# Wheeled humanoid reception robot

**Who it is for**
- Receptions, showrooms and small museums that want visitors greeted, informed and led to the right place.
- We are a start-up. Five units must be at pilot sites within four months, and shapes will change after the pilots.
- Volume: 30 a year.

**What it does**
- Drives on wheels, turns its head, gestures with two arms and hands, and shows information on a chest touch screen.
- Leads a visitor at 0.4 m/s or more.
- Reaches at least 500 mm from the shoulder and holds a 0.3 kg brochure or badge in each hand.
- Turns its face 50° to each side, and 15° up and down.

**Size**
- No taller than 1,400 mm; no heavier than 60 kg.
- Passes an 800 mm clear doorway with arms lowered and 50 mm to spare on each side.
- Visible screen area between 600 and 900 mm above the floor.

**Where it works**
- Dry indoor floors with ramps up to 1:12. It must hold still on a ramp without power.
- Runs 3 h between charges.
- Stairs and open edges may be near: it must stop before a drop.

**People around it**
- Children will touch it. No reachable gear or moving gap may draw in a finger.
- It stays upright under a 100 N push from any side, 850 mm above the floor.
- It detects people and furniture all round.
- One stop button cuts all drives. Nothing restarts by itself.
- Staff can push it away by hand when it is stopped or flat.

**Service**
- One person swaps the batteries or the main electronics on site within 15 minutes.
- The body covers come off with the arms in place.

**Design reasoning**

## What the brief asks of the machine

I plan for 50 kg. A 1:12 ramp then pulls with 50 × 9.81 × 0.083 = 41 N. On 150 mm wheels that is 1.5 N m each. Without power, brakes must hold it.

The 100 N push at 850 mm is harder: 85 N m on a narrow base. The doorway limits the base to 700 mm, so weight must sit low.

## Where the wheels go

| Choice | Option | Verdict |
|---|---|---|
| Base | Drive wheels in front, two casters behind | Chosen: both drive wheels stay loaded when it drives straight onto a ramp |
| | Drive wheels in the middle, casters 250 mm fore and aft | A ramp foot lifts the front caster by 21 mm; rigid drive wheels would hang about 10 mm clear, so they need springs |
| | Three omni wheels | A third motor and brake for sideways travel that nobody asked for |
| Elbow | Motor along the upper arm, mitre gears | Chosen: 66 mm over the side plates |
| | Motor across the joint | The 84 mm motor alone is wider than that |
| Shoulder pitch | Offset motor, gears, hollow shaft | Chosen: cables pass through the joint |
| | Motor on the axis | Cables must loop round the outside at the sleeve |

The track is 470 mm. The two wheel motors lie end to end with 12 mm between them. Two batteries sit low behind the axle, which puts the centre of mass an estimated 130 mm behind it and 410 mm high.

Braking above 9.81 × 130/410 = 3.1 m/s² lifts the casters. Two anti-tip rollers therefore stand 126 mm ahead of the axle, 12 mm off the floor. The ramp rises 10.5 mm over that distance, so they just clear its foot.

Each 60 W wheel motor with a 50:1 gearhead gives 7 N m against the ramp's 1.5. Its 0.1 N m brake holds 5 N m at the wheel. Two 6002 bearings carry the axle. With about 150 N on the wheel, the outer one sees 150 × 48.5/23 = 316 N, which is light for its size.

## A frame that the shells hang on

Four 20 × 20 aluminium posts rise from a 6 mm base plate to a shoulder deck at 875 mm. They carry the decks, both shoulder drives and the screen, so the shells carry little beyond their own weight. Cross holes in the posts set the heights without measuring.

Pilot changes and 30 sets a year rule out injection moulds. Large shells are vacuum formed and routed; head parts are printed. Torso and sleeves split into front and back, so they come off round a fitted arm.

## Arms: five axes and a hand

Links of 220 and 200 mm plus the hand reach about 550 mm. With the arm level, estimated masses and 0.3 kg in the hand, the shoulder needs 9.81 × (1.5 × 0.08 + 0.5 × 0.31 + 0.3 × 0.47 + 0.3 × 0.50) = 5.6 N m. The same sum about the elbow gives 2.0 N m.

| Axis | Needed | Rated | Power at rated torque and speed / motor |
|---|---|---|---|
| Shoulder pitch, roll | 5.6 N m | 10 N m | 10.5 / 30 W |
| Upper arm twist | 2.0 N m | 3 N m | 4.7 / 9 W |
| Elbow | 2.0 N m | 4 N m | 6.3 / 14 W |
| Wrist, 0.3 kg held 50 mm off axis | 0.15 N m | 1 N m | 2.1 / 4 W |

Both shoulder axes use the same 42 mm gearmotor and 2:1 spur ratio. At 10 N m the tooth force is 10/0.033 = 303 N. Each pinion has an outer bearing, so the gearhead shaft isn't left to bend. The pitch shaft's 13 mm bore passes a 6 × 10 mm plug, whose diagonal is 11.7 mm.

At the elbow, the mitre teeth carry 4/0.0165 = 242 N. A bronze steady on the cross shaft supports the tip of the motor shaft. Dowels align the side plates, and picked shims keep screw force off the bearing balls.

One small motor closes three fingers and a thumb through brass gears. A crossed rod curls each fingertip, so no tendon needs tensioning.

## A neck with a narrow gap

Pan and tilt cross at one point. The head's underside is a ball of 91 mm radius about that point, and the collar is a 93 mm socket. The gap stays at 2 mm through ±60° of pan and ±20° of tilt. At full nod, though, the chin comes down to about 5 mm above the collar's rim. The neck and head weigh about 2.3 kg. If that all sat 110 mm above the tilt axis, 20° of tilt would ask 0.85 N m; the drive is rated at 2.

## Pieces, materials and processes

| Pieces | Material | Process and what it asks |
|---|---|---|
| Base band, skirt, torso | ABS | Vacuum formed, routed; sloping walls, 0.5 mm trim play at the torso's windows |
| Face, helmet, fringe, ears, bezel, service panel | ABS | Filament printed, filled, painted |
| Sleeves, collar, doors, elbow and hand guards, fingers | PA12 | Powder printed; pivots reamed |
| Decks, arm and neck plates | 6061-T6 | Laser cut; bearing seats and aligning edges machined |
| Housings, roll pinion guards | 6061-T6 | Turned, or milled from block |
| Posts, angles | 6063-T6 | Sawn stock, drilled, tapped |
| Wheel brackets, battery tray; palms | S235; 5052-H32 | Laser cut, bent |
| Shafts, spacers | Stainless 303 | Turned |
| Shoulder gears; hand gears | C45; brass C360 | Turned, hobbed |
| Power board, joint drivers | FR4 | Etched, placed |

Motors, servos, bearings, mitre gears, wheels, casters, batteries, computer, screen and sensors are bought.

## Power, stopping and seeing

Two 12 V, 15 Ah batteries store 360 Wh. Using 80% over 3 h allows 96 W. Computer, screen, scanners, cameras and floor sensors take 42 W, which leaves 54 W for losses and motion.

The stop button opens two relays in series, and a separate reset button must pull them in again. A brake-release button has its own battery feed, so a stopped robot still rolls while the button is held, and a flat one too as long as the batteries can lift the brakes.

Four laser scanners look out under the rim, one on each side. Eight floor sensors watch for edges. From 0.47 m/s, braking at 2.7 m/s² takes 41 mm; 50 ms of reaction adds 24 mm.

Each arm has one bus cable for its outer drivers and two leads for the roll drive. All three pass the hollow shaft. Slack loops cross the moving shoulder and elbow.

## Building it and getting back in

1. Erect the posts on the base plate; fit wheel drives, casters, rollers and sensors to it, then the two lower decks.
2. Lower the base band and skirt over the frame.
3. Fit the shoulder drives and thread the arm leads.
4. Fit the shoulder deck, pan drive, screen, torso, sleeves, collar and head.
5. Bolt on the bench-built arms.
6. Slide in the battery drawer and electronics sled; close the doors.

The last two modules come out through rear doors once their leads are unplugged.

## Check against the brief

- **Speed:** met, 60 rpm gives 0.47 m/s against 0.4.
- **Reach and payload:** reach met, about 550 mm against 500; 0.3 kg is within every rated arm torque. Grip is to be tested.
- **Head movement:** met, ±60° and ±20° against 50° and 15°.
- **Height:** met, 1,250 mm of the 1,400 allowed.
- **Mass:** met by estimate, 46 to 50 kg of the 60 allowed; to be weighed.
- **Doorway:** met for the solid parts, 652 mm over the base and about 670 mm over lowered arms, which leaves 65 mm a side. A slack cable loop at the shoulder, or the padded covers still to be added, may take the whole 15 mm of margin, so that is to be tested.
- **Screen height:** met, about 627 to 833 mm, within 600 to 900.
- **Ramp:** met on torque and brakes; roller clearance is only about 1.5 mm, and skewed approaches are to be tested.
- **Running time:** to be tested.
- **Stopping at drops:** to be tested at every approach angle.
- **Push:** missed. At 46 kg, the lighter estimate, it bears about 115 N forward, on the rollers. With the casters swung inward it bears about 88 N obliquely to the side; with them swung forward, 46 × 9.81 × 0.144/0.85 = 76 N backward. For 100 N each tipping line must lie 100 × 0.85/(46 × 9.81) = 0.188 m from the centre of mass, so the casters must move at least 44 mm back, more if the measured centre of mass asks for it, and outward by an amount to be worked out; base plate and rim grow with them, and the rear scanner and rear floor sensors move out too.
- **Fingers:** missed under the chin, under the rim, at the shoulder and elbow, and in the hands. The rim stands 60 mm off the floor, and a hand under it reaches the drive wheels about 30 to 60 mm further in. Gear meshes are covered, but the chin nods down close to the collar, the bare arm parts pass each other, the robot's fingers close, and only current limits bound the force. The jaw must rise above the tilt axis, and the mouth with it, until a finger keeps 25 mm (ISO 13854) above the collar at every pan and tilt. Guards must be added close round the wheels and casters; their clearance on ramps and the scanners' view past them have to be worked out. Soft padded covers must close the gaps at shoulder, elbow and finger joints; fingers and thumb, now 1 mm apart, must be spaced out to take theirs. The force that still reaches a finger at shoulder, elbow and grip must be cut to what a child's bears, while the arm keeps the 5.6 and 2.0 N m it needs; that has to be worked out and measured.
- **Detection all round:** missed for overhanging furniture at the sides and back; the rest is to be tested. Only the forward cameras see overhanging objects, and there is no bumper. Range sensors at table height must be added on those three sides; their number, and places from which they see past the arms, have to be worked out.
- **Stop, restart and pushing by hand:** provided, except that batteries too flat to lift the brakes leave the wheels locked: a release that needs no battery must be added. The rest is to be tested on the first unit.
- **Service in 15 minutes:** to be tested.
- **Covers off with the arms on:** met for torso, sleeves and doors; missed for the base band and skirt, which lift off only over a stripped frame. Both must be split into front and back like the torso, at the cost of a seam. Where the band's seam clears its side screws, and how the strips that join the halves pass the base plate's ears, has to be worked out.
- **Five pilots in four months:** not shown; no piece waits for an injection mould, but suppliers' lead times and the changes above have to be worked into a dated plan.
- **30 a year:** the processes suit it; not costed.

Two more points stay open. The arms have no brakes, so they may sink slowly without power; the force of a sinking arm has to be worked out, and brakes added if it is more than a child's hand bears. At their 14 N m peak the wheels could brake at 7.5 m/s², so the drivers must be set to cap the torque at 5 N m a wheel in both directions, still over three times what the ramp asks; the model doesn't have that cap yet. Even at 46 kg that gives 2 × 5/(0.075 × 46) = 2.9 m/s², only 7% under the 3.1 that lifts the casters. That limit rests on an estimated centre of mass, so the cap must be worked out again from the measured one.

I haven't yet drawn the changes that the missed points call for, so the model below is without them. I won't release it until push, fingers, detection, brake release and covers are put right.

design.py (build123d, millimetres) builds the pieces and their assembly, and ends with product, the parts list, where each made piece names the folder of its shop programs. Part 1 of 4:

FILE: design.py
"""Wheeled humanoid reception robot: two drive wheels, a pan and tilt head, two five-axis arms with hands."""

import math
from collections import defaultdict, namedtuple
from contextlib import contextmanager
from functools import cache

from build123d import *


# ---- Axes and links
TRACK, AXLE_Y, WHEEL_D, WHEEL_W = 470, -110, 150, 32
SHOULDER_X, SHOULDER_Y, SHOULDER_Z = 285, 55, 860
YOKE_REACH, TWIST_DROP, UPPER_ARM, FOREARM = 60, 90, 220, 200
NECK_Y, TILT_Z = 8, 990
RANGES = {"shoulder pitch": (-30, 120), "shoulder roll": (0, 80), "arm twist": (-80, 80), "elbow": (0, 110), "wrist": (-90, 90), "fingers": (0, 80)}
POSE = {"left": (0, 59, 47, 97, 85, 40), "right": (54, 17, 72, 43, 77, 8)}

# ---- Shells. Rows: z, half width, y of front, y of back, fullness in front, fullness behind (2 is an ellipse)
WALL, ROOF_R, BOND, TRIM_PLAY = 3, 9, 0.1, 0.5
FLOOR_GAP, BAND_TOP, SKIRT_TOP, TORSO_TOP = 60, 306, 596, 920
BAND = [(FLOOR_GAP, 326, -346, 330, 2.1, 2.05), (130, 319, -324, 324, 2.12, 2.05), (200, 306, -288, 314, 2.15, 2.08),
        (260, 280, -258, 290, 2.2, 2.12), (BAND_TOP, 252, -232, 260, 2.2, 2.12)]
BAND_MOUTH, BAND_BOLTS, BAND_SCREW_X, BAND_SCREW_Z = 380, 410, 323, 98
# Skirt rows: z, radius of the creases at front, front corner, side, rear corner and back, crown of the facets
SKIRT = [(190, 307, 331, 326, 345, 337, 22), (280, 263, 286, 284, 299, 293, 18), (370, 219, 238, 237, 252, 243, 10),
         (460, 180, 200, 195, 209, 198, 6), (530, 157, 183, 173, 188, 173, 5), (SKIRT_TOP, 143, 172, 162, 176, 160, 5)]
HEM = [(0, -288), (200, -200), (320, 0), (232, 232), (0, 329)]  # in plan: point, arch, point, arch, point
SKIRT_BOLTS = [(-60, -95), (60, -95), (-125, 50), (125, 50)]
DOOR_W, DOOR_R, DOOR_GAP, SKIRT_DOOR_Y, BATTERY_DOOR_Y = 164, 14, 0.6, 196, 236  # both doors are in the back
SKIRT_DOOR_BOLTS, BATTERY_DOOR_BOLTS, DOOR_FLOOR = [(-68, 170), (68, 170)], [(-50, 282), (50, 282)], 4
VENT, VENTS_Z, DOOR_EDGE_R = (90, 4), (370, 382, 394, 406, 418), 0.7
SEAM_Y, TORSO_DRAFT = 45, 3  # between front and back of torso and sleeves
STRIP_X, STRIP_W, STRIP_Z, STRIP_BOLTS = 159, 40, (602, 790), [(SEAM_Y + 10, 625), (SEAM_Y + 10, 720)]  # behind that seam
WAIST_Z, VEE_Z, VEE_HALF = 582, 524, 124
TORSO = [(VEE_Z - 4, 180, -166, 178, 4.1, 2.4), (WAIST_Z, 172, -154, 169, 4.1, 2.4), (680, 170, -134, 163, 4, 2.35),
         (780, 172, -116, 168, 3.7, 2.4), (850, 168, -102, 167, 3.1, 2.5), (886, 150, -89, 154, 2.7, 2.4),
         (906, 112, -77, 124, 2.45, 2.2), (TORSO_TOP, 77, -66, 92, 2.4, 2.05)]
ARMHOLE_X, ARMHOLE_Z, ARMHOLE_D, ARMHOLE_W = 190, 868, 100, 82  # under the sleeves
# Sleeve rows: x, y of front, y of back, z of bottom, z of top
SLEEVE = [(88, 38, 113, 796, 946), (125, -4, 128, 748, 944), (165, -31, 128, 742, 936), (195, -26, 126, 766, 931),
          (214, -18, 123, 784, 926), (222, -8, 116, 797, 919)]
SLEEVE_MOUTH, SLEEVE_FLOOR, SLEEVE_POSTS, SLEEVE_POST = 92, 214, [(-33, -19), (33, -19), (-36, 12), (36, 12)], 100
# Wherever it can dip into the collar, the head is a ball about the crossing of the neck's axes, which hollows the chin's underside
NECK_BALL, NECK_GAP = 91, 2
BALL_FOOT, BALL_SIDES, BALL_ENDS = 22, 62, 77  # angles from straight down: its start, its end under the ears, its end at chin and nape
# Head rows end with the height of the ridge down the middle of the front
HELMET = [(1000, 125, -116, 114, 2.25, 2, 0), (1040, 144, -134, 138, 2.4, 2, 4),
          (1090, 148, -136, 146, 2.5, 2, 9), (1140, 144, -138, 134, 2.45, 2, 10), (1178, 124, -130, 108, 2.2, 2, 8),
          (1206, 84, -104, 76, 1.9, 1.9, 5), (1232, 40, -66, 40, 1.8, 1.8, 2), (1250, 10, -22, 10, 2, 2, 0)]
FACE = [(1000, 118, -117, 108, 2.3, 2, 3), (1040, 135, -131, 130, 2.35, 2, 6),
        (1090, 140, -127, 138, 2.5, 2, 5), (1140, 135, -125, 126, 2.45, 2, 5), (1174, 116, -116, 100, 2.2, 2, 5),
        (1200, 78, -94, 70, 1.9, 1.9, 3), (1224, 36, -60, 36, 1.8, 1.8, 1), (1240, 10, -22, 10, 2, 2, 0)]
RIDGE_SPREAD = 0.45  # of the half width
HEAD_SEAM = [(-68, 1260), (-42, 1172), (-40, 1090), (-14, 1038), (34, 1026), (12, 995), (12, 890)]  # y, z
HAIRLINE = [(0, 1112), (28, 1119), (62, 1146), (102, 1141), (118, 1100), (122, 1040), (112, 1004)]  # x, z
FACE_TOP = [(-140, 1159), (0, 1134)]  # y, z; under the fringe
HAIRLINE_R, STRAP_Z, CHEEK_Y, HEAD_MOUTH = 1, 995, -3, 96
STRAP_X, STRAP_LEAN = 130, (-0.3, -0.2)  # the straps' front edges stand square to the cheeks
EYE_X, EYE_Y, EYE_Z, EYE_TURN, EYE, SOCKET = 62, -112, 1072, 18, (13, 22), (21, 33)
PUPIL, LENS = 10, (8, 14)  # a camera looks out of each eye
SMILE_AT, SMILE, CHIN_LEAN = (0, -100, 982), [(-42, 13), (0, 0), (42, 13)], 45  # cut square to the chin
EAR_X, EAR_Y, EAR_Z, EAR, EAR_H, EAR_PEG = 149, 16, 1092, (38, 54), 17, 30
COLLAR_D, COLLAR_H, COLLAR_R = 158, 16, 1.5
COLLAR_BOLTS, COLLAR_LEG, COLLAR_REACH, COLLAR_FOOT = 100, 12, 67, 7
SCREEN_Y, SCREEN_Z, SCREEN_LEAN, WINDOW, BEZEL, BEZEL_R, BEZEL_BACK = -108, 730, 10, (140, 210), (190, 256), 16, 6
PANEL_Y, PANEL_Z, PANEL, PANEL_R, PANEL_BOLTS, PANEL_BOSS = 171, 710, (150, 110), 12, (124, 84), 7  # service panel
PANEL_DEPTH, PANEL_LAP = 21, 8
STOP_AT, RESET_AT, RELEASE_AT = (32, 18), (-32, -34), (-6, 38)
SWITCH_AT, JACK_AT, SPEAKER_AT, RIBS_AT = (34, -24), (-2, -36), (-32, 8), (10, -6)

# ---- Threads (ISO 261), clearance holes (ISO 273), keys (JIS B 1301: depth in shaft, depth in hub)
PITCH = {2: 0.4, 2.5: 0.45, 3: 0.5, 4: 0.7, 5: 0.8, 6: 1}
CLEAR = {2: 2.4, 2.5: 2.9, 3: 3.4, 4: 4.5, 5: 5.5, 6: 6.6}
KEY = {2: (1.2, 1), 3: (1.8, 1.4), 4: (2.5, 1.8), 5: (3, 2.3)}
WASHERS = {"Washer": (4.3, 9, 0.8), "Lock washer": (5.3, 9, 1)}
LEAD_IN, SEAT_LEAD = 0.4, 0.3
FIT, DOWEL = 0.02, 3  # reamed holes: under size where a dowel is pressed in, over size where a dowel or a pilot slides in
DOWEL_SLOT = 1  # the second dowel of a pair slides into a slot that is so much longer than wide
SEAT, JOURNAL = {16: 0.01, 21: 0.01, 24: 0.015, 28: 0.015, 32: 0.02, 42: 0.02}, 0.005  # interference of bearings: N7 in the housing, k5 on the shaft (ISO 286)
BORE = {d: round(d - tight, 3) for d, tight in SEAT.items()}
# Bearings: bore, outside, width, outside of inner ring, flange
BEARINGS = {"6002": (15, 32, 9, 20.4, 0), "6804": (20, 32, 7, 23.8, 0), "6802": (15, 24, 5, 17.9, 0), "6806": (30, 42, 7, 33.8, 0),
            "6902": (15, 28, 7, 19.2, 0), "F6801": (12, 21, 5, 14.9, 23), "F688": (8, 16, 5, 10.6, 18)}
FLANGE_T, UNDER_FLANGE = 1.1, 3.9  # F688ZZ and F6801ZZ
CIRCLIPS = {12: (11.5, 1.1), 15: (14.3, 1.1)}  # DIN 471: diameter and width of the groove

# ---- Gearmotors, with the shaft along +z from the face; key: width, length, z of the middle
Motor = namedtuple("Motor", "d length head pilot bolts count thread shaft reach key grams")
MOTORS = {"Wheel": Motor(57, 150, 62, 40, 64, 4, 5, 12, 20, (4, 10, 14), 1700), "Shoulder": Motor(42, 122, 56, 25, 35, 4, 4, 8, 30, (3, 14, 15.5), 620),
          "Twist": Motor(32, 80, 40, 16, 26, 4, 3, 8, 23, (3, 16, 14), 230), "Elbow": Motor(36, 84, 44, 18, 28, 4, 3, 8, 26, (3, 12, 13.5), 330),
          "Wrist": Motor(22, 58, 28, 12, 18, 4, 2, 6, 19, (2, 10, 13), 85), "Hand": Motor(16, 54, 20, 7, 13, 2, 2, 3, 11, None, 36)}
SERVO, SERVO_OFF, SERVO_BOLTS = (40, 60, 34), 16, [(x, y) for x in (-16, 16) for y in (-9, 40)]
HORN_D, HORN_H, HORN_BOLTS = 24, 4, 18

# ---- Chassis and frame
BASE_Z, BASE_T, BASE_D, BASE_EAR = 114, 6, 600, 313
BRACKET_X, BRACKET, BRACKET_T, BRACKET_BOLTS = 160, (60, 96, 76), 4, [(x, y) for x in (-50, -26) for y in (-38, 38)]
CASTER_X, CASTER_Y, CASTER_D, CASTER_TRAIL, CASTER_BOLTS = 135, 190, 75, 26, (46, 46)
ROLLER_X, ROLLER_Y, ROLLER_GAP = 90, -236, 12  # anti-tip rollers, high enough for the foot of a 1:12 ramp
WHEEL_WELL = (106, 142)
# Scanners: x, y, turn. Each sees what the wheels hide from its neighbours
SCANNERS = {"front": (0, -284, 0), "rear": (0, 266, 180), "left": (262, 20, 90), "right": (-262, 20, 270)}
SCANNER_BOLTS, SCANNER_EARS, SCANNER_PLATE, SCANNER_LOBE = (40, 40), 72, (88, 54), (92, 62)
# Floor sensors, each side: ahead of roller and drive wheel by the stopping distance, outside the track, and behind the caster
FLOOR_SENSORS, FLOOR_SENSOR_BOLTS, FLOOR_SENSOR_LOBE = [(92, -300), (240, -199), (292, 95), (146, 274)], 28, (40, 30)
POST, POST_X, POST_DY, POST_TOP = 20, 90, 55, 875
POSTS = [(x, SHOULDER_Y + y) for x in (-POST_X, POST_X) for y in (-POST_DY, POST_DY)]
POST_SLOT = [(-9, 10), (-3.1, 10), (-3.1, 8.2), (-5.5, 8.2), (-5.5, 6.6), (-2.8, 3.9)]  # 20 series, slot 6: half of one side
POST_PIN, POST_PINS, DATUM_HOLE = 6, [(x + math.copysign(9, x), y) for x, y in POSTS], 5.2
DECK_T, DECK_D, TOP_DECK_T = 4, 432, 5
LOW_DECK_Z, WAIST_DECK_Z = BAND_TOP - WALL - DECK_T, SKIRT_TOP - WALL - DECK_T
ANGLE, ANGLE_T, ANGLE_W, ANGLE_HOLE, BAND_ANGLE_X = 25, 4, 18, 16, 317.5
DECK_BOLTS = [(x, y + math.copysign(POST / 2 + ANGLE_HOLE, SHOULDER_Y - y)) for x, y in POSTS]
BATTERY, BATTERY_X, BATTERY_Y, BATTERY_STEP, TERMINAL_Y = (77, 181, 167), 39, 116, (32, 14), 75
TRAY_W, TRAY_HALF, TRAY_T, TRAY_LIP, TIE_HALF, TIE_ROD = 159, 109, 3, 25, 97, 170  # the bay takes cases that are 2 over size
BAR, BAR_HEEL, BAR_FLOOR, BAR_LUG, TERMINAL_ROOM = (124, 47, 17), 12, 6, (50, 11, 8), (26, 20, 14.5)
GUIDE, GUIDES = (25, 50), [(-92.5, SHOULDER_Y), (92.5, SHOULDER_Y)]
BOXES = {"Computer": (110, 150, 42), "Converter": (90, 50, 28), "Wheel driver": (86, 56, 26)}
COMPUTER_Y, POWER_Y, CONVERTER_Y, WHEEL_DRIVER_AT, BOX_EAR = -112, 48, 150, (165, 20), 6
SLED, SLED_STUD, SLED_BOLTS, SLED_GLIDES = (156, 426), (0, -205), [(-30, 204), (30, 204)], [(-40, -170), (40, -170)]
DOOR_BOLTS_Z = BAND_TOP + DECK_T + ANGLE_HOLE
MOTOR_LEAD_AT = (0, -40)
POWER_BOARD, POWER_BOLTS, DRIVER_BOARD, DRIVER_BOLTS, BOARD_T, BOARD_LIFT = (140, 120), (130, 110), (60, 40), (52, 32), 1.6, 3.5
POWER_SUPPORTS = [(-POWER_BOLTS[0] / 2, -6), (-9, 8), (10, 40)]  # screws that take the push on plugs and fuses
POWER_LIFT = 5  # keeps the pins of the XT60 sockets off the sled
DRIVER_PLUGS = {"in": (-25.5, 0), "out": (25.5, 0), "a": (17, 15.5), "b": (17, -15.5), "sensor a": (7, 16), "sensor b": (7, -16)}
POWER_PLUGS = {"right wheel": (-42, 50), "right arm": (-21, 50), "neck": (0, 50), "left arm": (21, 50), "left wheel": (42, 50), "computer": (63, 36),
               "battery": (-55, 2), "switch": (-23, 2), "charge": (-63, -20), "converter": (8, -53), "stop": (63, -13), "reset": (63, -26),
               "release": (-64.5, 32), "right floor": (-48, -54), "left floor": (-28, -54)}
SCREEN, SCREEN_BACK, SCREEN_ARM_X, SCREEN_ARM_BOLTS = (156, 228, 15.5), 22, 77, (-60, 20)
BEZEL_BOLTS = [(-112, -80), (112, -80), (-108, 30), (108, 30)]  # a driver reaches them past the posts, under the shoulder drives
BEZEL_RESTS = [(-50, 120), (50, 120)]  # standoffs that only bear on the screen plate
VESA = (75, 75)  # VESA MIS-D 75
SCREEN_ARM_Z = (670, 750)
# One screw of each deck angle, plate and arm runs on through its slot nut into a hole in the post, which sets its height
DATUMS_X, DATUMS_Y = (SCREEN_ARM_Z[0], SHOULDER_Z), (LOW_DECK_Z - ANGLE_HOLE, WAIST_DECK_Z - ANGLE_HOLE, PANEL_Z + PANEL_BOLTS[1] / 2)

# ---- Shoulder pitch drive
MODULE, GEAR_TEETH, PINION_TEETH, GEAR_W, BACKLASH = 1.5, 44, 22, 10, 0.08
CENTRES = MODULE * (GEAR_TEETH + PINION_TEETH) / 2
SIDE_X, SIDE_T, SIDE_BOLTS = POST_X + POST / 2, 6, [(x, y) for x in (-POST_DY, POST_DY) for y in (0, -88)]
PITCH_MOTOR_ANGLE, PITCH_SENSOR_ANGLE, PITCH_SENSOR_R, PITCH_GAP = 243, 315, 22.5, 20
PITCH_SPACERS, PITCH_BOLTS, CHEST_BOARD_Y = [(-37, -70), (6, -66), (30, -42)], 54, -72
PITCH_DOWEL, PITCH_DOWELS, PITCH_PILOT = 5, [(-10, -70), (33, -28)], 40
FLANGE_BOLTS, SENSOR_BOLTS, SENSOR_FOOT = 33, 28, 2.5
READER_T, READER_BOLTS = 5, [(-10, 6), (10, 6)]  # read head for a coded ring; its bolts from the middle of its window

# ---- Arm
WEB_T, CHEEK_T, YOKE_HALF, WEB_BOLTS, WEB_DOWELS = 8, 5, 30, (-17, 0, 17), (-8.5, 8.5)
CHEEK_DOWELS = [(WEB_T / 2 - YOKE_REACH, y) for y in WEB_DOWELS]
LINK_T, STUB_BOLTS = 5, 22
GUARD_T, GUARD_GAP, GUARD_H, GUARD_BOLTS, GUARD_RELIEF, LOBE_D = 2, 1, 16, 44.6, (9, 3), 52
GUARD_DOWELS, GUARD_DOWEL_DEPTH = [(-21, 8), (21, 8)], 7
CAP_W, ELBOW_PLATE_W, CROSS_W, CLIP_REACH = 40, 46, 28, 8
BLOCK, BLOCK_BOLTS, BLOCK_SIDE_BOLTS, BLOCK_SIDE_Z, TWIST_TRACK_Z = (40, 38, 24), (31, 29), (-15, 15), 10, -3
BLOCK_BORES = [(30, 4), (BORE[28], 11), (25.6, 17), (BORE[24], 22), (21, 24)]  # diameter, depth
TWIST_PLATE_T, SPINDLE_BOLTS = 4, 24
PLATE_T, CROSS_T, UPPER_HALF, FORE_HALF = 3, 6, 30, 25
UPPER_TOP, ELBOW_PLATE_Z, UPPER_BOLTS, UPPER_BOARD_Z = 123, 26, (-14, 14), 74.5  # above the elbow
COVER, COVER_R, COVER_EARS, COVER_EAR_H = (46, 66, 31), 4, [(-CLIP_REACH, 37.5), (CLIP_REACH, -37.5)], 20
BUS_SLOT, LEAD_SLOT = (6, 27), (4, 27)  # width and height of the ways through the cover's ends and sides
MITRE_MODULE, MITRE_TEETH, MITRE_FRONT, MITRE_BACK, ELBOW_BOLTS = 2, 20, 12, 25, 19
BRACE_Y, BRACE_Z, BRACE_W, BRACE_BOLTS, FORE_BOARD_Z, WRIST_Z = 6, -36, 20, (-6, 6), -77, -193  # behind and below the elbow
WRIST_BLOCK, WRIST_BORES, WRIST_BOLTS = (2 * FORE_HALF, CROSS_W, 22), [(24, 6), (BORE[21], 22)], 35
WRIST_SIDE_BOLTS, WRIST_SIDE_Z, WRIST_TRACK_Z, WRIST_CLIP_Z = (-8, 8), (4, 18), -4, 11

# ---- Hand: y and z from the wrist
PALM_HALF, PALM_T, PALM_BACK, PALM_LENGTH, PALM_BLOCK_T, PALM_BOLTS = 25, 2, 27, 71, 8, (-9, 9)
HAND_MODULE, HAND_TEETH, HAND_PINION_TEETH = 0.8, 30, 18
FINGER_AT, HAND_MOTOR_ANGLE, THUMB_ANGLE, THUMB_OPEN = (10, -60), 86, 150, 114
FINGER_W, FINGER_SLOTS, PHALANX, KNUCKLE_R = 11, (-18, -6, 6, 18), 35, 4.8
TONGUE_W, ROD_T, CRANK, CRANK_ANGLE, ANCHOR_HOLE = 6, 1.5, 8.5, 35, 2.97
PIVOT_TIGHT, PIVOT_FREE = 1.97, 2.1  # a plain 2 mm pin, ISO 2338, is pressed into each fork and runs in the eye between its cheeks
HUB_PINS, BUSH_D, HAND_SENSOR_ANGLE = (-2.8, 2.8), 7, 100
FINGERTIP = [(4.8, -9), (3, -22), (-6, -38), (-12, -34), (-5.5, -20), (-4.8, -9)]
THUMB = [(5, 5), (4, -30), (12, -48), (27, -58), (21, -67), (3, -56), (-7, -32), (-5, 5)]

# ---- Neck
NECK_Z, NECK_PLATE_D, NECK_PLATE_BOLTS, PAN_BOLTS = POST_TOP + TOP_DECK_T, 116, (62, 62), 52
NECK_LEAD_X, NECK_LEAD_D, NECK_CLIP_AT = -44, 16, (6, -70)
TABLE_H, NECK_HALF, NECK_FOOT, NECK_BOLTS, TILT_GAP = 15, 17, 21, (-6, 6), 12
PAN_HUB_H, TABLE_PILOT, TILT_FLANGE = 10, 12, 28
NECK_CLAMPS = [(0, -24), (0, -54)]  # they hold a cheek while its edge is milled
HEAD_PLATE_Y, HEAD_POST_T, HEAD_POST_BOLTS, HELMET_BAR_BOLTS = -44, 8, (1075, 1095, 1115), (1100, 1120)
FACE_BOSSES, HELMET_BOSSES = [(-22, 1050), (22, 1050), (-84, 1136), (84, 1136)], [(-45, 1110), (45, 1110)]
FACE_SPACER = 12
FACE_SEAT_Y, HELMET_SEAT_Y = HEAD_PLATE_Y - PLATE_T - FACE_SPACER, 91

# ---- Turned pieces: z of the lower end, then (diameter, up to z) outside and inside
Turned = namedtuple("Turned", "start outside inside", defaults=[()])
WHEEL_HOUSING = Turned(-1.5, [(39.95, 0), (76, 6), (42, 54)], [(34, 22), (BORE[32], 31), (28, 45), (BORE[32], 54)])
AXLE = Turned(4, [(22, 21), (19, 22), (15 + JOURNAL, 54), (14.97, 90)], [(12, 19), (0, 90)])
AXLE_KEYWAY_Z, AXLE_RUN_OUT = 15.5, 5  # the keyway ends in a cross hole, where the chip breaks
AXLE_SPACER = Turned(0, [(19, 14)], [(15.1, 14)])
PITCH_HOUSING = Turned(0, [(PITCH_PILOT - FIT, 6), (64, 12), (40, 114)], [(BORE[32], 7), (29, 8), (25, 106), (29, 107), (BORE[32], 114)])
PITCH_SHAFT = Turned(-19, [(20, -12), (19.97, -1), (20 + JOURNAL, 7), (19.9, 106), (20 + JOURNAL, 114), (23.5, 117), (44, 125), (19.95, 128)],
                     [(13, 128)])
PITCH_SPACER = Turned(0, [(23.5, 2)], [(20.1, 2)])
PITCH_GEAR = Turned(-1, [(39.9, 0), (MODULE * (GEAR_TEETH + 2), GEAR_W)], [(37, 0), (20, GEAR_W)])  # a collar round the tab washer centres the coded ring
ROLL_GEAR = Turned(0, [(MODULE * (GEAR_TEETH + 2), GEAR_W), (24, 16)], [(12, 16)])
PINION = Turned(0, [(MODULE * (PINION_TEETH + 2), GEAR_W), (20, 16)], [(8, 16)])
PINION_GUARD = Turned(0, [(LOBE_D, GUARD_H), (26, 25)], [(38, GUARD_H - GUARD_T), (22, 21), (BORE[16], 25)])
DRIVE_FLANGE, SENSOR_FLANGE = 4, 3.5
SHIM = 0.5  # picked from 0.3 to 0.7, so that the side plates are screwed home with no load on the balls
DRIVE_STUB = Turned(-2, [(11.97, 0), (32, DRIVE_FLANGE), (14.5, 4.9), (12 + JOURNAL, 9.9), (11.97, 29.5)])
SENSOR_STUB = Turned(-2, [(11.97, 0), (32, SENSOR_FLANGE), (14.5, 4.9 - SHIM), (12 + JOURNAL, 11.5)], [(0, 8.5), (6.1, 11.5)])
ROLL_SPACER = Turned(0, [(14.8, 4.1)], [(12.1, 4.1)])
TWIST_SPINDLE = Turned(-2, [(13.97, 0), (35, 2), (32, 6), (17.5, 9), (15 + JOURNAL, 30)], [(8, 30)])
TWIST_SLEEVE = Turned(0, [(17.8, 6)], [(15.1, 6)])
TWIST_CIRCLIP_Z, WRIST_CIRCLIP_Z = 27, 24.1
ELBOW_SHAFT = Turned(-33.9, [(8 + JOURNAL, -28.9), (9.97, -FORE_HALF), (26, -20), (9.97, MITRE_FRONT), (8, 33.9)], [(4.1, -31.9), (0, 33.9)])
ELBOW_COLLAR = Turned(0, [(9.97, 3.4)], [(8.1, 3.4)])
PINION_STEADY, STEADY_BORE, STEADY_EYE = Turned(-9, [(20, 11.8)]), 8.03, 10
WRIST_SPINDLE = Turned(-8, [(11.98, 0), (23, 1), (20, 5), (14.5, 5.9), (12 + JOURNAL, 27)], [(6, 27)])
WRIST_SLEEVE = Turned(0, [(14.8, 8.2)], [(12.1, 8.2)])
HAND_SHAFT = Turned(-31, [(8, -27.3), (4.96, 36.3)], [(4.1, -29), (0, 36.3)])
HAND_GEAR = Turned(0, [(10, 5), (HAND_MODULE * (HAND_TEETH + 2), 9)], [(5, 9)])
HAND_PINION = Turned(0, [(8, 5), (HAND_MODULE * (HAND_PINION_TEETH + 2), 9)], [(3, 9)])
HAND_GEAR_X = PALM_HALF + PALM_T + 0.3
PAN_HOUSING = Turned(0, [(62, 9)], [(39, 2), (BORE[42], 9)])
PAN_HUB = Turned(0, [(30 + JOURNAL, 8), (33, PAN_HUB_H), (TABLE_PILOT - 2 * FIT, 14)])
TURNTABLE = Turned(PAN_HUB_H, [(56, TABLE_H)], [(TABLE_PILOT, TABLE_H)])
TILT_SHAFT = Turned(-22, [(8, 27), (TILT_FLANGE, 31)])  # its flange stands out beyond the servo's horn, for the fork of the press
# Square-ended keys and their seats: width, length, z of the middle, shaft. The pitch shaft's seat takes the tab washer's tongue too
AXLE_KEY, PITCH_KEY, ROLL_KEY, ELBOW_KEY = (5, 14, 68, 15), (4, 10, -7, 20), (4, 14, 21.5, 12), (3, 12, 19, 8)
AXLE_SEAT, PITCH_SEAT, ROLL_SEAT, ELBOW_SEAT = (5, 20, 68, 15), (4, 22, -11, 20), (4, 20, 22.5, 12), (3, 15, 19, 8)
GEAR_HOLES, GEAR_HOLE_CIRCLE = 5, 42  # too small for a child's finger


# ---------------------------------------------------------------- sculpted bodies
def eased(rows, count):
    """Rows at even steps, on curves that pass through the given ones and never overshoot them."""
    steps = [math.hypot(b[0] - a[0], max(abs(v - u) for u, v in zip(a[1:4], b[1:4]))) for a, b in zip(rows, rows[1:])]
    rates = [[(v - u) / h for u, v in zip(a, b)] for a, b, h in zip(rows, rows[1:], steps)]
    slopes = [rates[0], *([2 * p * q / (p + q) if p * q > 0 else 0 for p, q in zip(a, b)] for a, b in zip(rates, rates[1:])), rates[-1]]
    out = []
    for i in range(count):
        s, k = i * sum(steps) / (count - 1), 0
        while k < len(steps) - 1 and s > steps[k]:
            s, k = s - steps[k], k + 1
        t, h = s / steps[k], steps[k]
        out.append([(1 + 2 * t) * (1 - t) ** 2 * a + t * (1 - t) ** 2 * h * p + t * t * (3 - 2 * t) * b + t * t * (t - 1) * h * q
                    for a, b, p, q in zip(rows[k], rows[k + 1], slopes[k], slopes[k + 1])])
    return out


def run_on(rows):
    """The rows with one more before the first: a formed shell is trimmed out of a longer one."""
    return [[2 * a - b for a, b in zip(*rows[:2])], *rows]


def oval(z, half, front, back, full_front, full_back, mid=None, draft=0, count=32):
    """Points round a level section that is widest at y = mid, and leans in from there by the draft."""
    mid, points = (front + back) / 2 if mid is None else mid, []
    for k in range(count):
        c, s = -math.sin(2 * math.pi * k / count), math.cos(2 * math.pi * k / count)
        depth, n = (back - mid, full_back) if s > 0 else (mid - front, full_front)
        r = (abs(c) ** n + abs(s) ** n) ** (-1 / n)
        points.append(Vector((half - math.tan(math.radians(draft)) * depth * r * abs(s)) * r * c, mid + depth * r * s, z))
    return points


def facets(z, front, front_corner, side, rear_corner, back, crown):
    """The eight creases of a level section of the skirt, each followed by the crown of its facet."""
    radii = (front, front_corner, side, rear_corner, back, rear_corner, side, front_corner)
    creases = [Vector(0, -r, z).rotate(Axis.Z, 45 * k) for k, r in enumerate(radii)]
    return [p for a, b in zip(creases, creases[1:] + creases[:1]) for p in (a, (a + b) / 2 + (b - a).cross(Vector(0, 0, 1)).normalized() * crown)]


def lofted(rings, wall=0, roof=False, creased=False, halves=()):
    """The solid through rings of points; with a wall, the room inside it, open below, and above too unless it has a roof."""
    wires, last = [], len(rings) - 1
    for i, ring in enumerate(rings):
        points = []
        for k, p in enumerate(ring):
            rise = rings[min(i + 1, last)][k] - rings[max(i - 1, 0)][k]
            along = (ring[(k + 1) % len(ring)] - p).normalized() + (p - ring[k - 1]).normalized()
            mitre = 2 / along.length if creased and k % 2 == 0 else 1  # keeps the wall even across a crease
            q = p - along.cross(rise).normalized() * wall * mitre
            if wall and i in (0, last):
                q += rise * ((p.Z + (-1 if i == 0 else -wall if roof else 1) - q.Z) / rise.Z)
            points.append(q)
        if creased:
            wires.append(Wire([Edge.make_three_point_arc(*(points + points)[k:k + 3]) for k in range(0, len(points), 2)]))
        elif halves:  # -1 is the front, 1 the back
            n = len(points) // 4
            edges = [Edge.make_spline((points + points)[(2 + way) * n:(4 + way) * n + 1], parameters=list(range(2 * n + 1))) for way in halves]
            wires.append(Wire(edges).close())
        else:
            wires.append(Wire([Edge.make_spline(points, periodic=True, parameters=list(range(len(points) + 1)))]))
    return Solid.make_loft(wires)


def roofed(body, radius):
    """The body with the edge of its roof rounded."""
    return body.fillet(radius, body.faces().sort_by(Axis.Z)[-1].edges())


@cache
def band_body(wall=0):
    return roofed(lofted([oval(*row) for row in run_on(eased(BAND, 10))], wall, roof=True), ROOF_R - wall)


@cache
def skirt_body(wall=0):
    return roofed(lofted([facets(*row) for row in eased(SKIRT, 12)], wall, roof=True, creased=True), ROOF_R - wall)


@cache
def torso_body(wall=0, halves=(-1, 1)):
    rows = run_on(run_on(eased(TORSO, 26)[::-1])[::-1])
    return lofted([oval(*row, SEAM_Y, TORSO_DRAFT, 40) for row in rows], wall, halves=halves)


def ball_ring(part, count=32):
    """Points round the neck's ball, a part of the way from its foot to the jaw."""
    points = []
    for k in range(count):
        end = BALL_SIDES + (BALL_ENDS - BALL_SIDES) * math.cos(2 * math.pi * k / count) ** 2
        spoke = Vector(0, *polar(NECK_BALL, BALL_FOOT + part * (end - BALL_FOOT) - 90))
        points.append(spoke.rotate(Axis.Z, 360 * k / count) + (0, NECK_Y, TILT_Z))
    return points


def head_body(rows, wall):
    """The rows, with the jaw drawn down onto the neck's ball."""
    (r, chin), cheek = polar(NECK_BALL, BALL_ENDS - 90, (0, TILT_Z)), rows[1][0]
    rings = [[p - Y * ridge * (p.Y < (row[2] + row[3]) / 2) * max(0, 1 - abs(p.X) / RIDGE_SPREAD / row[1]) ** 2 for p in oval(*row)]
             for *row, ridge in eased([(chin, r, NECK_Y - r, NECK_Y + r, 2, 2, 0), *rows], 24)]
    drops = [a - b for a, b in zip(ball_ring(1), rings[0])]
    rings = [[p + drop * max(0, (cheek - p.Z) / (cheek - chin)) ** 3 for p, drop in zip(ring, drops)] for ring in rings]
    return lofted([ball_ring(k / 6) for k in range(6)] + rings, wall, roof=True)


@cache
def helmet_body(wall=0):
    return head_body(HELMET, wall)


@cache
def face_body(wall=0):
    return head_body(FACE, wall)


@cache
def sleeve_body(wall=0):
    rings = [[p + Vector((front + back) / 2, 0, 0) for p in oval(x, (back - front) / 2, low, high, 1.9, 2.1, SHOULDER_Z, count=24)]
             for x, front, back, low, high in eased(SLEEVE, 14)]
    return Plane.YZ * lofted(rings, wall, roof=True)


# ---------------------------------------------------------------- features
X, Y, Z, ORIGIN = Vector(1, 0, 0), Vector(0, 1, 0), Vector(0, 0, 1), Vector(0, 0, 0)
UP, DOWN = (Align.CENTER, Align.CENTER, Align.MIN), (Align.CENTER, Align.CENTER, Align.MAX)
CUT = Mode.SUBTRACT


def frame(origin, z=Z, x=None):
    return Location(Plane(origin, x_dir=x, z_dir=z))


def polar(r, angle, about=(0, 0)):
    return about[0] + r * math.cos(math.radians(angle)), about[1] + r * math.sin(math.radians(angle))


def circle_of(d, count=4, start=45, about=(0, 0)):
    return [polar(d / 2, start + 360 * k / count, about) for k in range(count)]


def corners(size, about=(0, 0)):
    return [(about[0] + i * size[0] / 2, about[1] + j * size[1] / 2) for i in (-1, 1) for j in (-1, 1)]


def on(z, points):
    return [(x, y, z) for x, y in points]


def motor_bolts(name, about=(0, 0)):
    m = MOTORS[name]
    return circle_of(m.bolts, m.count, 180 / m.count, about)


def box_bolts(name, about):
    return circle_of(BOXES[name][0] + 2 * BOX_EAR, 2, 0, about)


def holes(d, points):
    """Round holes in the sketch."""
    with Locations(*points):
        Circle(d / 2, mode=CUT)


def dowel_eyes(d, points):
    """A hole for the first of two dowels, and for the second a slot in line with both, so that their distance may scatter."""
    (x0, y0), (x1, y1) = points
    with BuildSketch() as sketch:
        with Locations((x0, y0)):
            Circle((d + FIT) / 2)
        with Locations((x1, y1)):
            SlotCenterToCenter(DOWEL_SLOT, d + FIT, rotation=math.degrees(math.atan2(y1 - y0, x1 - x0)))
    return sketch.sketch


def rounded(points, radius):
    """A polygon with round corners."""
    if sum(a[0] * b[1] - a[1] * b[0] for a, b in zip(points, points[1:] + points[:1])) < 0:
        points = points[::-1]
    with BuildSketch() as sketch:
        Polygon(*points, align=None)
        if radius:
            fillet(sketch.vertices(), radius)
    return sketch.sketch


def both_sides(points):
    return points + [(-x, y) for x, y in points[::-1]]


def truss(half, start, end, count, bar=4):
    """Triangular windows in the sketch, pointing left and right in turn, from y = start to end."""
    step = (end - start) / (count + 1)
    for k in range(count):
        x, y = half * (-1) ** k, start + step * (k + 1)
        add(rounded([(x, y - step + bar / 2), (x, y + step - bar / 2), (-x * (1 - bar / step / 2), y)], 2), mode=CUT)


def disc(d, z0, z1, points=((0, 0),), mode=Mode.ADD):
    with Locations(*on(z0, points)):
        Cylinder(d / 2, z1 - z0, align=UP, mode=mode)


def drilled(d, depth, places):
    """Holes that run from each place along its -z."""
    with Locations(*places):
        Cylinder(d / 2, depth, align=DOWN, mode=CUT)


def tapped(d, depth, places):
    """Blind threads, each with its tap drill three pitches deeper."""
    drilled(d, depth, places)
    drilled(d - PITCH[d], depth + 3 * PITCH[d], places)


def sunk(d, depth, places):
    """Holes for countersunk screws, ISO 10642."""
    drilled(CLEAR[d], depth, places)
    with Locations(*places):
        Cone(CLEAR[d] / 2, 1.13 * d, 1.13 * d - CLEAR[d] / 2, align=DOWN, mode=CUT)


def lead_ins(d, z0, z1, at=(0, 0)):
    """Chamfers on the lower and the upper mouth of a seat; None leaves one square."""
    with Locations(*[frame((*at, z), Z * way) for z, way in ((z0, -1), (z1, 1)) if z is not None]):
        Cone(d / 2 - SEAT_LEAD, d / 2 + SEAT_LEAD, 2 * SEAT_LEAD, align=DOWN, mode=CUT)


def edge_places(half, spots, z):
    """Places on the two edges at x = +-half."""
    return [frame((s * half, y, z), X * s) for s in (-1, 1) for y in spots]


def contour(start, steps, inside=False):
    """Radius and z along one side of a turned piece, with a lead-in on each corner that stands out."""
    way, points, z0 = -1 if inside else 1, [], start
    for k, (d, z1) in enumerate(steps):
        for z, other, along in ((z0, k - 1, 1), (z1, k + 1, -1)):
            free = d and (other not in range(len(steps)) or way * (d - steps[other][0]) > 2 * LEAD_IN)
            points += [(d / 2 - way * LEAD_IN, z), (d / 2, z + along * LEAD_IN)][::along] if free else [(d / 2, z)]
        z0 = z1
    return points


def half_section(size):
    inside = contour(size.start, size.inside or [(0, size.outside[-1][1])], inside=True)
    return Plane.XZ * rounded(contour(size.start, size.outside) + inside[::-1], 0)


def keyseat(width, length, z, shaft):
    """The outline of a keyseat on its floor, on the shaft's +x side."""
    with BuildSketch(Plane((shaft / 2 - KEY[width][0], 0, z), x_dir=Z, z_dir=X)) as sketch:
        SlotOverall(length, width)
    return sketch.sketch


def keyway(width, bore, z0, z1):
    with Locations((0, 0, z0)):
        Box(bore / 2 + KEY[width][1], width, z1 - z0, align=(Align.MIN, Align.CENTER, Align.MIN), mode=CUT)


def circlip_groove(shaft, z):
    d, width = CIRCLIPS[shaft]
    revolve(Plane.XZ * rounded([(d / 2, z), (shaft, z), (shaft, z + width), (d / 2, z + width)], 0), mode=CUT)


def flank(module, teeth):
    """Radius and half angle of a 20 degree involute tooth: root, end of the root's blend, half a module inside the pitch circle, pitch circle, half a module outside it, tip."""
    r = module * teeth / 2
    base = r * math.cos(math.radians(20))
    involute = lambda at: math.tan(a := math.acos(min(base / at, 1))) - a
    half = lambda at: math.degrees((math.pi * module / 2 - BACKLASH) / 2 / r + involute(r) - involute(at))
    root, foot = r - 1.25 * module, r - 0.95 * module
    return [(root, half(foot) + math.degrees(0.2 * module / root)), *((at, half(at)) for at in (foot, r - module / 2, r, r + module / 2, r + module))]


def toothed(side, teeth):
    """The outline of a wheel from one side of a tooth; a tooth stands on +x."""
    edges = []
    for k in range(teeth):
        rise, fall = ([polar(r, 360 * k / teeth + s * a) for r, a in side] for s in (-1, 1))
        edges += [Edge.make_line(*rise[:2]), Edge.make_spline([Vector(p) for p in rise[1:]]), Edge.make_line(rise[-1], fall[-1]),
                  Edge.make_spline([Vector(p) for p in fall[:0:-1]]), Edge.make_line(fall[1], fall[0]),
                  Edge.make_line(fall[0], polar(side[0][0], 360 * (k + 1) / teeth - side[0][1]))]
    return Face(Wire(edges))


# ---------------------------------------------------------------- shells
SCREEN_PLACE = Pos(0, SCREEN_Y, SCREEN_Z) * Rot(90 - SCREEN_LEAN, 0, 0)
PANEL_PLACE = frame((0, PANEL_Y, PANEL_Z), Y, -X)
EYE_PLACES = [Pos(s * EYE_X, EYE_Y, EYE_Z) * Rot(0, 0, s * EYE_TURN) * Rot(90, 0, 0) for s in (1, -1)]
CAMERA_PLACES = [frame((place * Pos(0, 0, 0.5)).position + Y * LENS[1], -Y, X) for place in EYE_PLACES]
EAR_PLACES = [frame((s * EAR_X, EAR_Y, EAR_Z), X * s, Y) for s in (1, -1)]


def hem_outline():
    with BuildSketch() as sketch:
        with BuildLine():
            ThreePointArc(*HEM[:3])
            ThreePointArc(*HEM[2:])
            mirror(about=Plane.YZ)
        make_face()
    return sketch.sketch


def opening(size, radius, y):
    with BuildSketch() as sketch:
        with Locations((0, y)):
            RectangleRounded(*size, radius)
    return sketch.sketch


def routed_window(size, radius, z):
    """With play for the scatter of a trimmed shell and of the print that lies in it."""
    return opening([v + 2 * TRIM_PLAY for v in size], radius + TRIM_PLAY, z)


def skirt_mouth():
    return opening((2 * POST_X + POST + 10, 2 * POST_DY + POST + 10), 12, SHOULDER_Y)


def waist_line():
    return [(-200, WAIST_Z), (-VEE_HALF, WAIST_Z), (0, VEE_Z), (VEE_HALF, WAIST_Z), (200, WAIST_Z)]


def doorway(y, gap=DOOR_GAP):
    """In plan, from y backward. Cut upright through a sloping wall, its edge is a seat for the door."""
    return opening((DOOR_W + 2 * gap, 200 + 2 * gap), DOOR_R + gap, y + 100)


def make_base_band():
    with BuildPart() as band:
        add(band_body())
        add(band_body(WALL), mode=CUT)
        split(bisect_by=Plane.XY.offset(FLOOR_GAP))
        drilled(BAND_MOUTH, 2 * WALL, [(0, 0, BAND_TOP)])
        extrude(Pos(0, 0, BASE_Z + BASE_T - DOOR_GAP) * doorway(BATTERY_DOOR_Y), BAND_TOP, mode=CUT)
        drilled(CLEAR[4], 2 * WALL, on(BAND_TOP, circle_of(BAND_BOLTS, 6, 0) + SLED_BOLTS + [SLED_STUD]))
        drilled(CLEAR[4], 20, edge_places(BAND[0][1], [0], BAND_SCREW_Z))
    return band.part


def make_battery_door():
    """It stands on the base plate; its screws lie at the foot of two channels."""
    foot, channels = BASE_Z + BASE_T, [(x, y + 30) for x, y in BATTERY_DOOR_BOLTS]
    with BuildPart() as room:
        add(band_body(WALL))
        with BuildSketch(), Locations(*channels):
            SlotCenterToCenter(60, 12 + 2 * WALL, rotation=90)
        extrude(amount=BAND_TOP, mode=CUT)
    with BuildPart() as door:
        extrude(Pos(0, 0, foot) * doorway(BATTERY_DOOR_Y, 0), BAND_TOP)
        add(band_body(), mode=Mode.INTERSECT)
        add(room.part, mode=CUT)
        with BuildSketch(Plane.XY.offset(foot + DOOR_FLOOR)), Locations(*channels):
            SlotCenterToCenter(60, 12, rotation=90)
        extrude(amount=BAND_TOP, mode=CUT)
        disc(CLEAR[4], foot, foot + DOOR_FLOOR, BATTERY_DOOR_BOLTS, CUT)
    return door.part


def make_skirt_door():
    seats = [frame((x, y, DOOR_BOLTS_Z), -Y) for x, y in SKIRT_DOOR_BOLTS]
    with BuildPart() as room:
        add(skirt_body(WALL))
        drilled(15, 150, seats)
    with BuildPart() as door:
        extrude(doorway(SKIRT_DOOR_Y, 0), SKIRT_TOP)
        with Locations(*seats):
            Cylinder(7.5, 40, align=DOWN)
        add(skirt_body(), mode=Mode.INTERSECT)
        add(room.part, mode=CUT)
        extrude(hem_outline(), SKIRT_TOP, dir=Z, mode=Mode.INTERSECT)
        edges = door.edges().sort_by(Axis.Z)
        fillet(edges[:2] + edges[-2:], DOOR_EDGE_R)  # hem and top would run out to knife edges
        drilled(CLEAR[4], DOOR_FLOOR, seats)
        drilled(9, 150, [place * Pos(0, 0, -DOOR_FLOOR) for place in seats])
        with BuildSketch(Plane.XZ), Locations(*[(0, z) for z in VENTS_Z]):
            SlotOverall(*VENT)
        extrude(amount=-300, mode=CUT)
    return door.part


def make_skirt():
    with BuildPart() as skirt:
        add(skirt_body())
        add(skirt_body(WALL), mode=CUT)
        extrude(hem_outline(), SKIRT_TOP + 1, dir=Z, mode=Mode.INTERSECT)
        extrude(Pos(0, 0, SKIRT_TOP + 1) * skirt_mouth(), -3 * WALL, mode=CUT)
        extrude(doorway(SKIRT_DOOR_Y), SKIRT_TOP, mode=CUT)
        drilled(CLEAR[4], 2 * WALL, on(SKIRT_TOP, SKIRT_BOLTS))
    return skirt.part


@cache
def torso_shell():
    with BuildPart() as shell:
        add(torso_body())
        add(torso_body(WALL), mode=CUT)
        drilled(ARMHOLE_D, ARMHOLE_W, [frame((s * ARMHOLE_X, SHOULDER_Y + ARMHOLE_W / 2, ARMHOLE_Z), Y, X * s) for s in (1, -1)])
    return shell.part


def make_torso_front():
    with BuildPart() as front:
        add(torso_shell())
        with BuildSketch(Plane.XZ.offset(-SEAM_Y + BOND)):
            add(rounded(waist_line() + [(200, TORSO_TOP), (-200, TORSO_TOP)], 0))
            add(routed_window(BEZEL, BEZEL_R, SCREEN_Z), mode=CUT)
        extrude(amount=300, mode=Mode.INTERSECT)
    return front.part


@cache
def seam_screws(s):
    """Places on the torso's skin, square to it."""
    hits = [max(torso_body().find_intersection_points(Axis((0, y, z), X * s)), key=lambda hit: s * hit[0].X) for y, z in STRIP_BOLTS]
    return [frame(*hit) for hit in hits]


def make_torso_back():
    with BuildPart() as back:
        add(torso_shell())
        with BuildSketch(Plane.XZ.offset(-SEAM_Y - BOND)):
            add(rounded(both_sides([(200, WAIST_Z), (200, TORSO_TOP)]), 0))
            add(routed_window(PANEL, PANEL_R, PANEL_Z), mode=CUT)
        extrude(amount=-300, mode=Mode.INTERSECT)
        extrude(section(torso_body(WALL), Plane.XY.offset(TORSO_TOP - 0.3)), 1, dir=Z, mode=CUT)  # breaks the knife edge round the neck
        drilled(CLEAR[3], 2 * WALL, [place * Pos(0, 0, 1) for s in (1, -1) for place in seam_screws(s)])
    return back.part


def seam_strip(s):
    """Cemented inside the torso's front; the back laps over it and is screwed to it."""
    with BuildPart() as strip:
        with BuildSketch(Plane.YZ.offset(s * STRIP_X)), Locations((SEAM_Y, sum(STRIP_Z) / 2)):
            RectangleRounded(STRIP_W, STRIP_Z[1] - STRIP_Z[0], 5)
        extrude(amount=s * 20)
        add(torso_body(WALL + BOND), mode=Mode.INTERSECT)
        drilled(4, 20, seam_screws(s))
    return strip.part


def make_left_seam_strip():
    return seam_strip(1)


def make_right_seam_strip():
    return seam_strip(-1)


def make_bezel():
    local = SCREEN_PLACE.inverse()
    plug = opening([v - 2 * BOND for v in BEZEL], BEZEL_R - BOND, SCREEN_Z)
    with BuildPart() as lip:
        extrude(local * (Plane.XZ * opening((BEZEL[0] + 16, WINDOW[1]), 6, SCREEN_Z - 10)), 200)
        for x, y in BEZEL_BOLTS[1::2]:
            extrude(Pos(0, 0, -BEZEL_BACK - 1) * opening((2 * x + 14, 18), 6, y), 40)
        add(local * torso_body(WALL + BOND), mode=Mode.INTERSECT)
    with BuildPart() as bezel:
        extrude(local * (Plane.XZ * plug), 200)
        add(local * torso_body(), mode=Mode.INTERSECT)
        add(lip.part)
        split(bisect_by=Plane.XY.offset(-BEZEL_BACK))
        with BuildSketch():
            RectangleRounded(WINDOW[0] + 20, WINDOW[1] + 16, 8)
        with BuildSketch(Plane.XY.offset(22)):
            RectangleRounded(BEZEL[0] - 2, BEZEL[1] - 6, BEZEL_R)
        loft(mode=CUT)
        with BuildSketch():
            RectangleRounded(*WINDOW, 3)
        extrude(amount=-BEZEL_BACK, mode=CUT)
        disc(4, -BEZEL_BACK, -BEZEL_BACK + 6.5, BEZEL_BOLTS + BEZEL_RESTS, CUT)
    return bezel.part


def make_service_panel():
    """Its flange laps over the torso's back; four screws free it."""
    with BuildPart() as panel:
        with BuildSketch():
            RectangleRounded(PANEL[0] + 2 * PANEL_LAP, PANEL[1] + 2 * PANEL_LAP, PANEL_R + PANEL_LAP)
        extrude(amount=-PANEL_DEPTH)
        add(PANEL_PLACE.inverse() * torso_body(-TRIM_PLAY), mode=CUT)
        with BuildSketch():
            RectangleRounded(PANEL[0] - 2 * BOND, PANEL[1] - 2 * BOND, PANEL_R - BOND)
        extrude(amount=-PANEL_DEPTH)
        with BuildSketch(Plane.XY.offset(-WALL)):
            RectangleRounded(PANEL[0] - 2 * WALL, PANEL[1] - 2 * WALL, PANEL_R - WALL)
        extrude(amount=-PANEL_DEPTH, mode=CUT)
        disc(12, -PANEL_BOSS, -WALL, corners(PANEL_BOLTS))
        with BuildSketch():  # two ribs take a blow on the stop button
            with Locations((RIBS_AT[0], 0)):
                Rectangle(WALL, PANEL[1] - WALL)
            with Locations(RIBS_AT):
                Rectangle((PANEL[0] - WALL) / 2 - RIBS_AT[0], WALL, align=(Align.MIN, Align.CENTER))
        extrude(amount=-15)
        with BuildSketch():
            for d, points in ((CLEAR[4], corners(PANEL_BOLTS)), (16.2, [RESET_AT, RELEASE_AT]), (8.3, [JACK_AT]), (22.4, [STOP_AT]),  # IEC 60947-5-1, 22 mm
                              (4, [SPEAKER_AT] + circle_of(18, 6, 0, SPEAKER_AT) + circle_of(36, 12, 0, SPEAKER_AT))):
                with Locations(*points):
                    Circle(d / 2)
            with Locations(SWITCH_AT):
                Rectangle(28.2, 22.2)
        extrude(amount=-PANEL_BOSS, mode=CUT)
    return panel.part


@cache
def sleeve_shell():
    axis = lambda x, u=0, v=0: frame((x, SHOULDER_Y + u, SHOULDER_Z + v), X)
    with BuildPart() as sleeve:
        add(sleeve_body())
        add(sleeve_body(WALL), mode=CUT)
        add(torso_body(-TRIM_PLAY), mode=CUT)
        with Locations(axis(SLEEVE_FLOOR - WALL)):
            Cylinder(SLEEVE_MOUTH / 2 + WALL, SLEEVE[-1][0] - SLEEVE_FLOOR + 1, align=UP)
        with Locations(*[axis(SIDE_X + SIDE_T + SLEEVE_POST, *p) for p in SLEEVE_POSTS]):
            Cylinder(6, 6, align=UP)
        drilled(SLEEVE_MOUTH, 20, [axis(SLEEVE_FLOOR + 20)])
        drilled(48, 20, [axis(SLEEVE_FLOOR)])
        drilled(CLEAR[4], 20, [axis(SLEEVE_FLOOR, *p) for p in SLEEVE_POSTS])
    return sleeve.part


def sleeve_half(s, way):
    """In halves, sleeves and torso come off with the arms in place; a raised arm uncovers the screws."""
    with BuildPart() as half:
        add(sleeve_shell())
        split(bisect_by=Plane((0, SEAM_Y + way * BOND, 0), z_dir=Y * way))
        if s < 0:
            mirror(about=Plane.YZ, mode=Mode.REPLACE)
    return half.part


def make_left_sleeve_front():
    return sleeve_half(1, -1)


def make_left_sleeve_back():
    return sleeve_half(1, 1)

def make_right_sleeve_front():
    return sleeve_half(-1, -1)


def make_right_sleeve_back():
    return sleeve_half(-1, 1)


def make_collar():
    """A socket for the head's ball, on three legs. The gap is the same at every pan and tilt, and too narrow for a finger."""
    foot, legs = NECK_Z + PLATE_T - TORSO_TOP, circle_of(COLLAR_BOLTS, 3, 30)
    heel, toe = (COLLAR_BOLTS - COLLAR_LEG) / 2, (COLLAR_BOLTS + COLLAR_LEG) / 2
    leg = extrude(Plane.XZ * rounded([(heel, foot), (toe, foot), (COLLAR_REACH, -10), (COLLAR_REACH, 2), (heel, 2)], 0), COLLAR_LEG / 2, both=True)
    with BuildPart() as collar:
        disc(COLLAR_D, 0.3, COLLAR_H)
        with PolarLocations(0, 3, 30):
            add(leg)
        with Locations((0, 0, TILT_Z - TORSO_TOP)):
            Sphere(NECK_BALL + NECK_GAP, mode=CUT)
        fillet(collar.edges().group_by(Axis.Z)[-1], COLLAR_R)
        disc(CLEAR[3], foot, 0, legs, CUT)
        disc(7, foot + COLLAR_FOOT, 0, legs, CUT)
    return collar.part


def head_front(gap=0):
    """All that lies before the seam of face and helmet."""
    with BuildPart() as front:
        extrude(Plane.YZ * rounded([(y + gap, z) for y, z in HEAD_SEAM] + [(-200, HEAD_SEAM[-1][1]), (-200, HEAD_SEAM[0][1])], 0), 200, both=True)
    return front.part


def eye_socket(grow=0):
    with BuildPart() as socket:
        with BuildSketch(Plane.XY.offset(-2 * grow)):
            Ellipse(SOCKET[0] + grow, SOCKET[1] + grow)
        with BuildSketch(Plane.XY.offset(18)):
            Ellipse(SOCKET[0] + 16 + 2 * grow, SOCKET[1] + 16 + 2 * grow)
        loft()
    return socket.part


def make_face_shell():
    bosses = [frame((x, FACE_SEAT_Y, z), Y) for x, z in FACE_BOSSES]
    with BuildPart() as room:
        add(face_body(WALL))
        add([place * eye_socket(WALL) for place in EYE_PLACES], mode=CUT)
        drilled(11, 110, bosses)
        drilled(18, LENS[1], [place * Pos(0, 0, LENS[1]) for place in CAMERA_PLACES])
    with BuildPart() as face:
        add(face_body())
        add([place * eye_socket() for place in EYE_PLACES], mode=CUT)
        add(room.part, mode=CUT)
        add(head_front(), mode=Mode.INTERSECT)
        extrude(Plane.YZ * rounded(FACE_TOP + [(FACE_TOP[-1][0], 1300), (FACE_TOP[0][0], 1300)], 0), 200, both=True, mode=CUT)
        drilled(HEAD_MOUTH, NECK_BALL, [(0, NECK_Y, TILT_Z)])
        drilled(5, 10, bosses)
        with BuildSketch(*EYE_PLACES):
            Ellipse(EYE[0] + 0.2, EYE[1] + 0.2)
        extrude(amount=-1, mode=CUT)
        drilled(LENS[0] + 0.3, 2 * LENS[1], [place * Pos(0, 0, 2 * LENS[1]) for place in CAMERA_PLACES])
        with BuildSketch(Pos(SMILE_AT) * Rot(90 + CHIN_LEAN, 0, 0)):
            SlotArc(Edge.make_three_point_arc(*SMILE), 2)
        extrude(amount=15, both=True, mode=CUT)
    return face.part


def make_fringe():
    """In one with its straps, which are relieved inside to slide on past the cheeks."""
    cheeks, low = section(face_body(-TRIM_PLAY), Plane.XZ.offset(-CHEEK_Y)), HEAD_SEAM[-1][1]
    with BuildPart() as fringe:
        add(helmet_body())
        add(head_front(), mode=Mode.INTERSECT)
        with BuildSketch(Plane.XZ.offset(25)):
            with BuildLine():
                Spline(*HAIRLINE, tangents=((1, 0), (-0.3, -1)))
                Polyline(HAIRLINE[-1], (HAIRLINE[-1][0], low), (0, low))
                mirror(about=Plane.YZ)
            make_face()
        extrude(amount=200, dir=-Y, mode=CUT)
        cheek = [(60, STRAP_Z), (0, STRAP_Z), (-30, 1006), (-50, 1030), (-66, 1085), (-82, 1120), (-104, 1136), (-200, 1136), (-200, low), (60, low)]
        for s in (1, -1):
            extrude(Plane.YZ.offset(s * STRAP_X) * rounded(cheek, 20), 35, dir=(s, *STRAP_LEAN), both=True, mode=CUT)
        split(bisect_by=Plane.XY.offset(STRAP_Z - 10))
        extrude(cheeks, 60, dir=Y, mode=CUT)
        add(face_body(-BOND), mode=CUT)
        fillet(fringe.edges().sort_by_distance((0, -200, HAIRLINE[0][1]))[0], HAIRLINE_R)
    return fringe.part


def make_helmet():
    seats = [frame((x, HELMET_SEAT_Y, z), -Y) for x, z in HELMET_BOSSES]
    with BuildPart() as room:
        add(helmet_body(WALL))
        drilled(15, 110, seats)
    with BuildPart() as helmet:
        add(helmet_body())
        with BuildSketch(*EAR_PLACES):
            Ellipse(*EAR)
        extrude(amount=-25)
        add(room.part, mode=CUT)
        add(head_front(0.4), mode=CUT)
        drilled(HEAD_MOUTH, NECK_BALL, [(0, NECK_Y, TILT_Z)])
        drilled(EAR_PEG + 0.3, 20, EAR_PLACES)
        drilled(CLEAR[4], 4, seats)
        drilled(9, 100, [place * Pos(0, 0, -4) for place in seats])
    return helmet.part


def make_ear():
    with BuildPart() as ear:
        for angle in (0, 25, 50, 72):
            with BuildSketch(Plane.XY.offset(EAR_H * math.sin(math.radians(angle)))):
                Ellipse(*(v - 28 * (1 - math.cos(math.radians(angle))) for v in EAR))
        loft()
        disc(EAR_PEG, -4.5, 0)
    return ear.part


def make_eye():
    with BuildPart() as eye:
        with BuildSketch():
            Ellipse(*EYE)
            holes(PUPIL, [(0, 0)])
        extrude(amount=WALL)
    return eye.part


# ---------------------------------------------------------------- chassis and frame
SCANNER_PLACES = {name: Pos(x, y) * Rot(0, 0, turn) for name, (x, y, turn) in SCANNERS.items()}


def floor_sensor_places(s):
    """In plan, each with its +y toward the middle."""
    return [Pos(s * x, y) * Rot(0, 0, math.degrees(math.atan2(y, s * x)) + 90) for x, y in FLOOR_SENSORS]


def make_base_plate():
    with BuildPart() as plate:
        with BuildSketch():
            Circle(BASE_D / 2)
            RectangleRounded(2 * BASE_EAR, 30, 4)
            with Locations(SCANNER_PLACES["front"]):
                RectangleRounded(*SCANNER_LOBE, 8)
            with Locations(*floor_sensor_places(1), *floor_sensor_places(-1)):
                with Locations((0, FLOOR_SENSOR_LOBE[1] / 2 - 5)):
                    RectangleRounded(*FLOOR_SENSOR_LOBE, 4)
                holes(3, circle_of(FLOOR_SENSOR_BOLTS, 2, 0))
            for s in (1, -1):
                with Locations((s * (TRACK / 2 + 30), AXLE_Y)):
                    RectangleRounded(*WHEEL_WELL, 8, mode=CUT)
                holes(6, [(s * (BRACKET_X + x), AXLE_Y + y) for x, y in BRACKET_BOLTS])
                holes(6, corners(CASTER_BOLTS, (s * CASTER_X, CASTER_Y)) + corners(CASTER_BOLTS, (s * ROLLER_X, ROLLER_Y)))
                holes(4, box_bolts("Wheel driver", (s * WHEEL_DRIVER_AT[0], WHEEL_DRIVER_AT[1])))
                holes(CLEAR[4], [(s * (BAND_ANGLE_X - ANGLE_HOLE), 0)])
            holes(CLEAR[5], POSTS)
            holes(POST_PIN - FIT, POST_PINS)
            with Locations(*SCANNER_PLACES.values()):
                holes(9, corners(SCANNER_BOLTS))
                holes(4, circle_of(SCANNER_EARS, 2, 0))
            holes(4, BATTERY_DOOR_BOLTS)
            holes(6, GUIDES)
            holes(5, [(0, BATTERY_Y + TRAY_HALF + ANGLE_HOLE)])
            holes(36, [MOTOR_LEAD_AT])
        extrude(amount=BASE_T)
    return plate.part


def make_scanner_plate():
    with BuildPart() as plate:
        with BuildSketch():
            RectangleRounded(*SCANNER_PLATE, 6)
            holes(CLEAR[4], corners(SCANNER_BOLTS) + circle_of(SCANNER_EARS, 2, 0))
        extrude(amount=PLATE_T)
    return plate.part


def bent_section(left, right, height, t):
    """A strip on z = 0 with a leg up at x = right, and at left too if that is its mirror; inner radius one thickness."""
    with BuildSketch(Plane.XZ) as sketch:
        half = [(right, 0), (right, height), (right - t, height), (right - t, t)]
        Polygon(*(both_sides(half) if left == -right else half + [(left, t), (left, 0)]), align=None)
        for z, radius in ((0, 2 * t), (t, t)):
            fillet([v for v in sketch.vertices() if abs(v.Y - z) < 0.01 and (left == -right or v.X > left + 1)], radius)
    return sketch.sketch
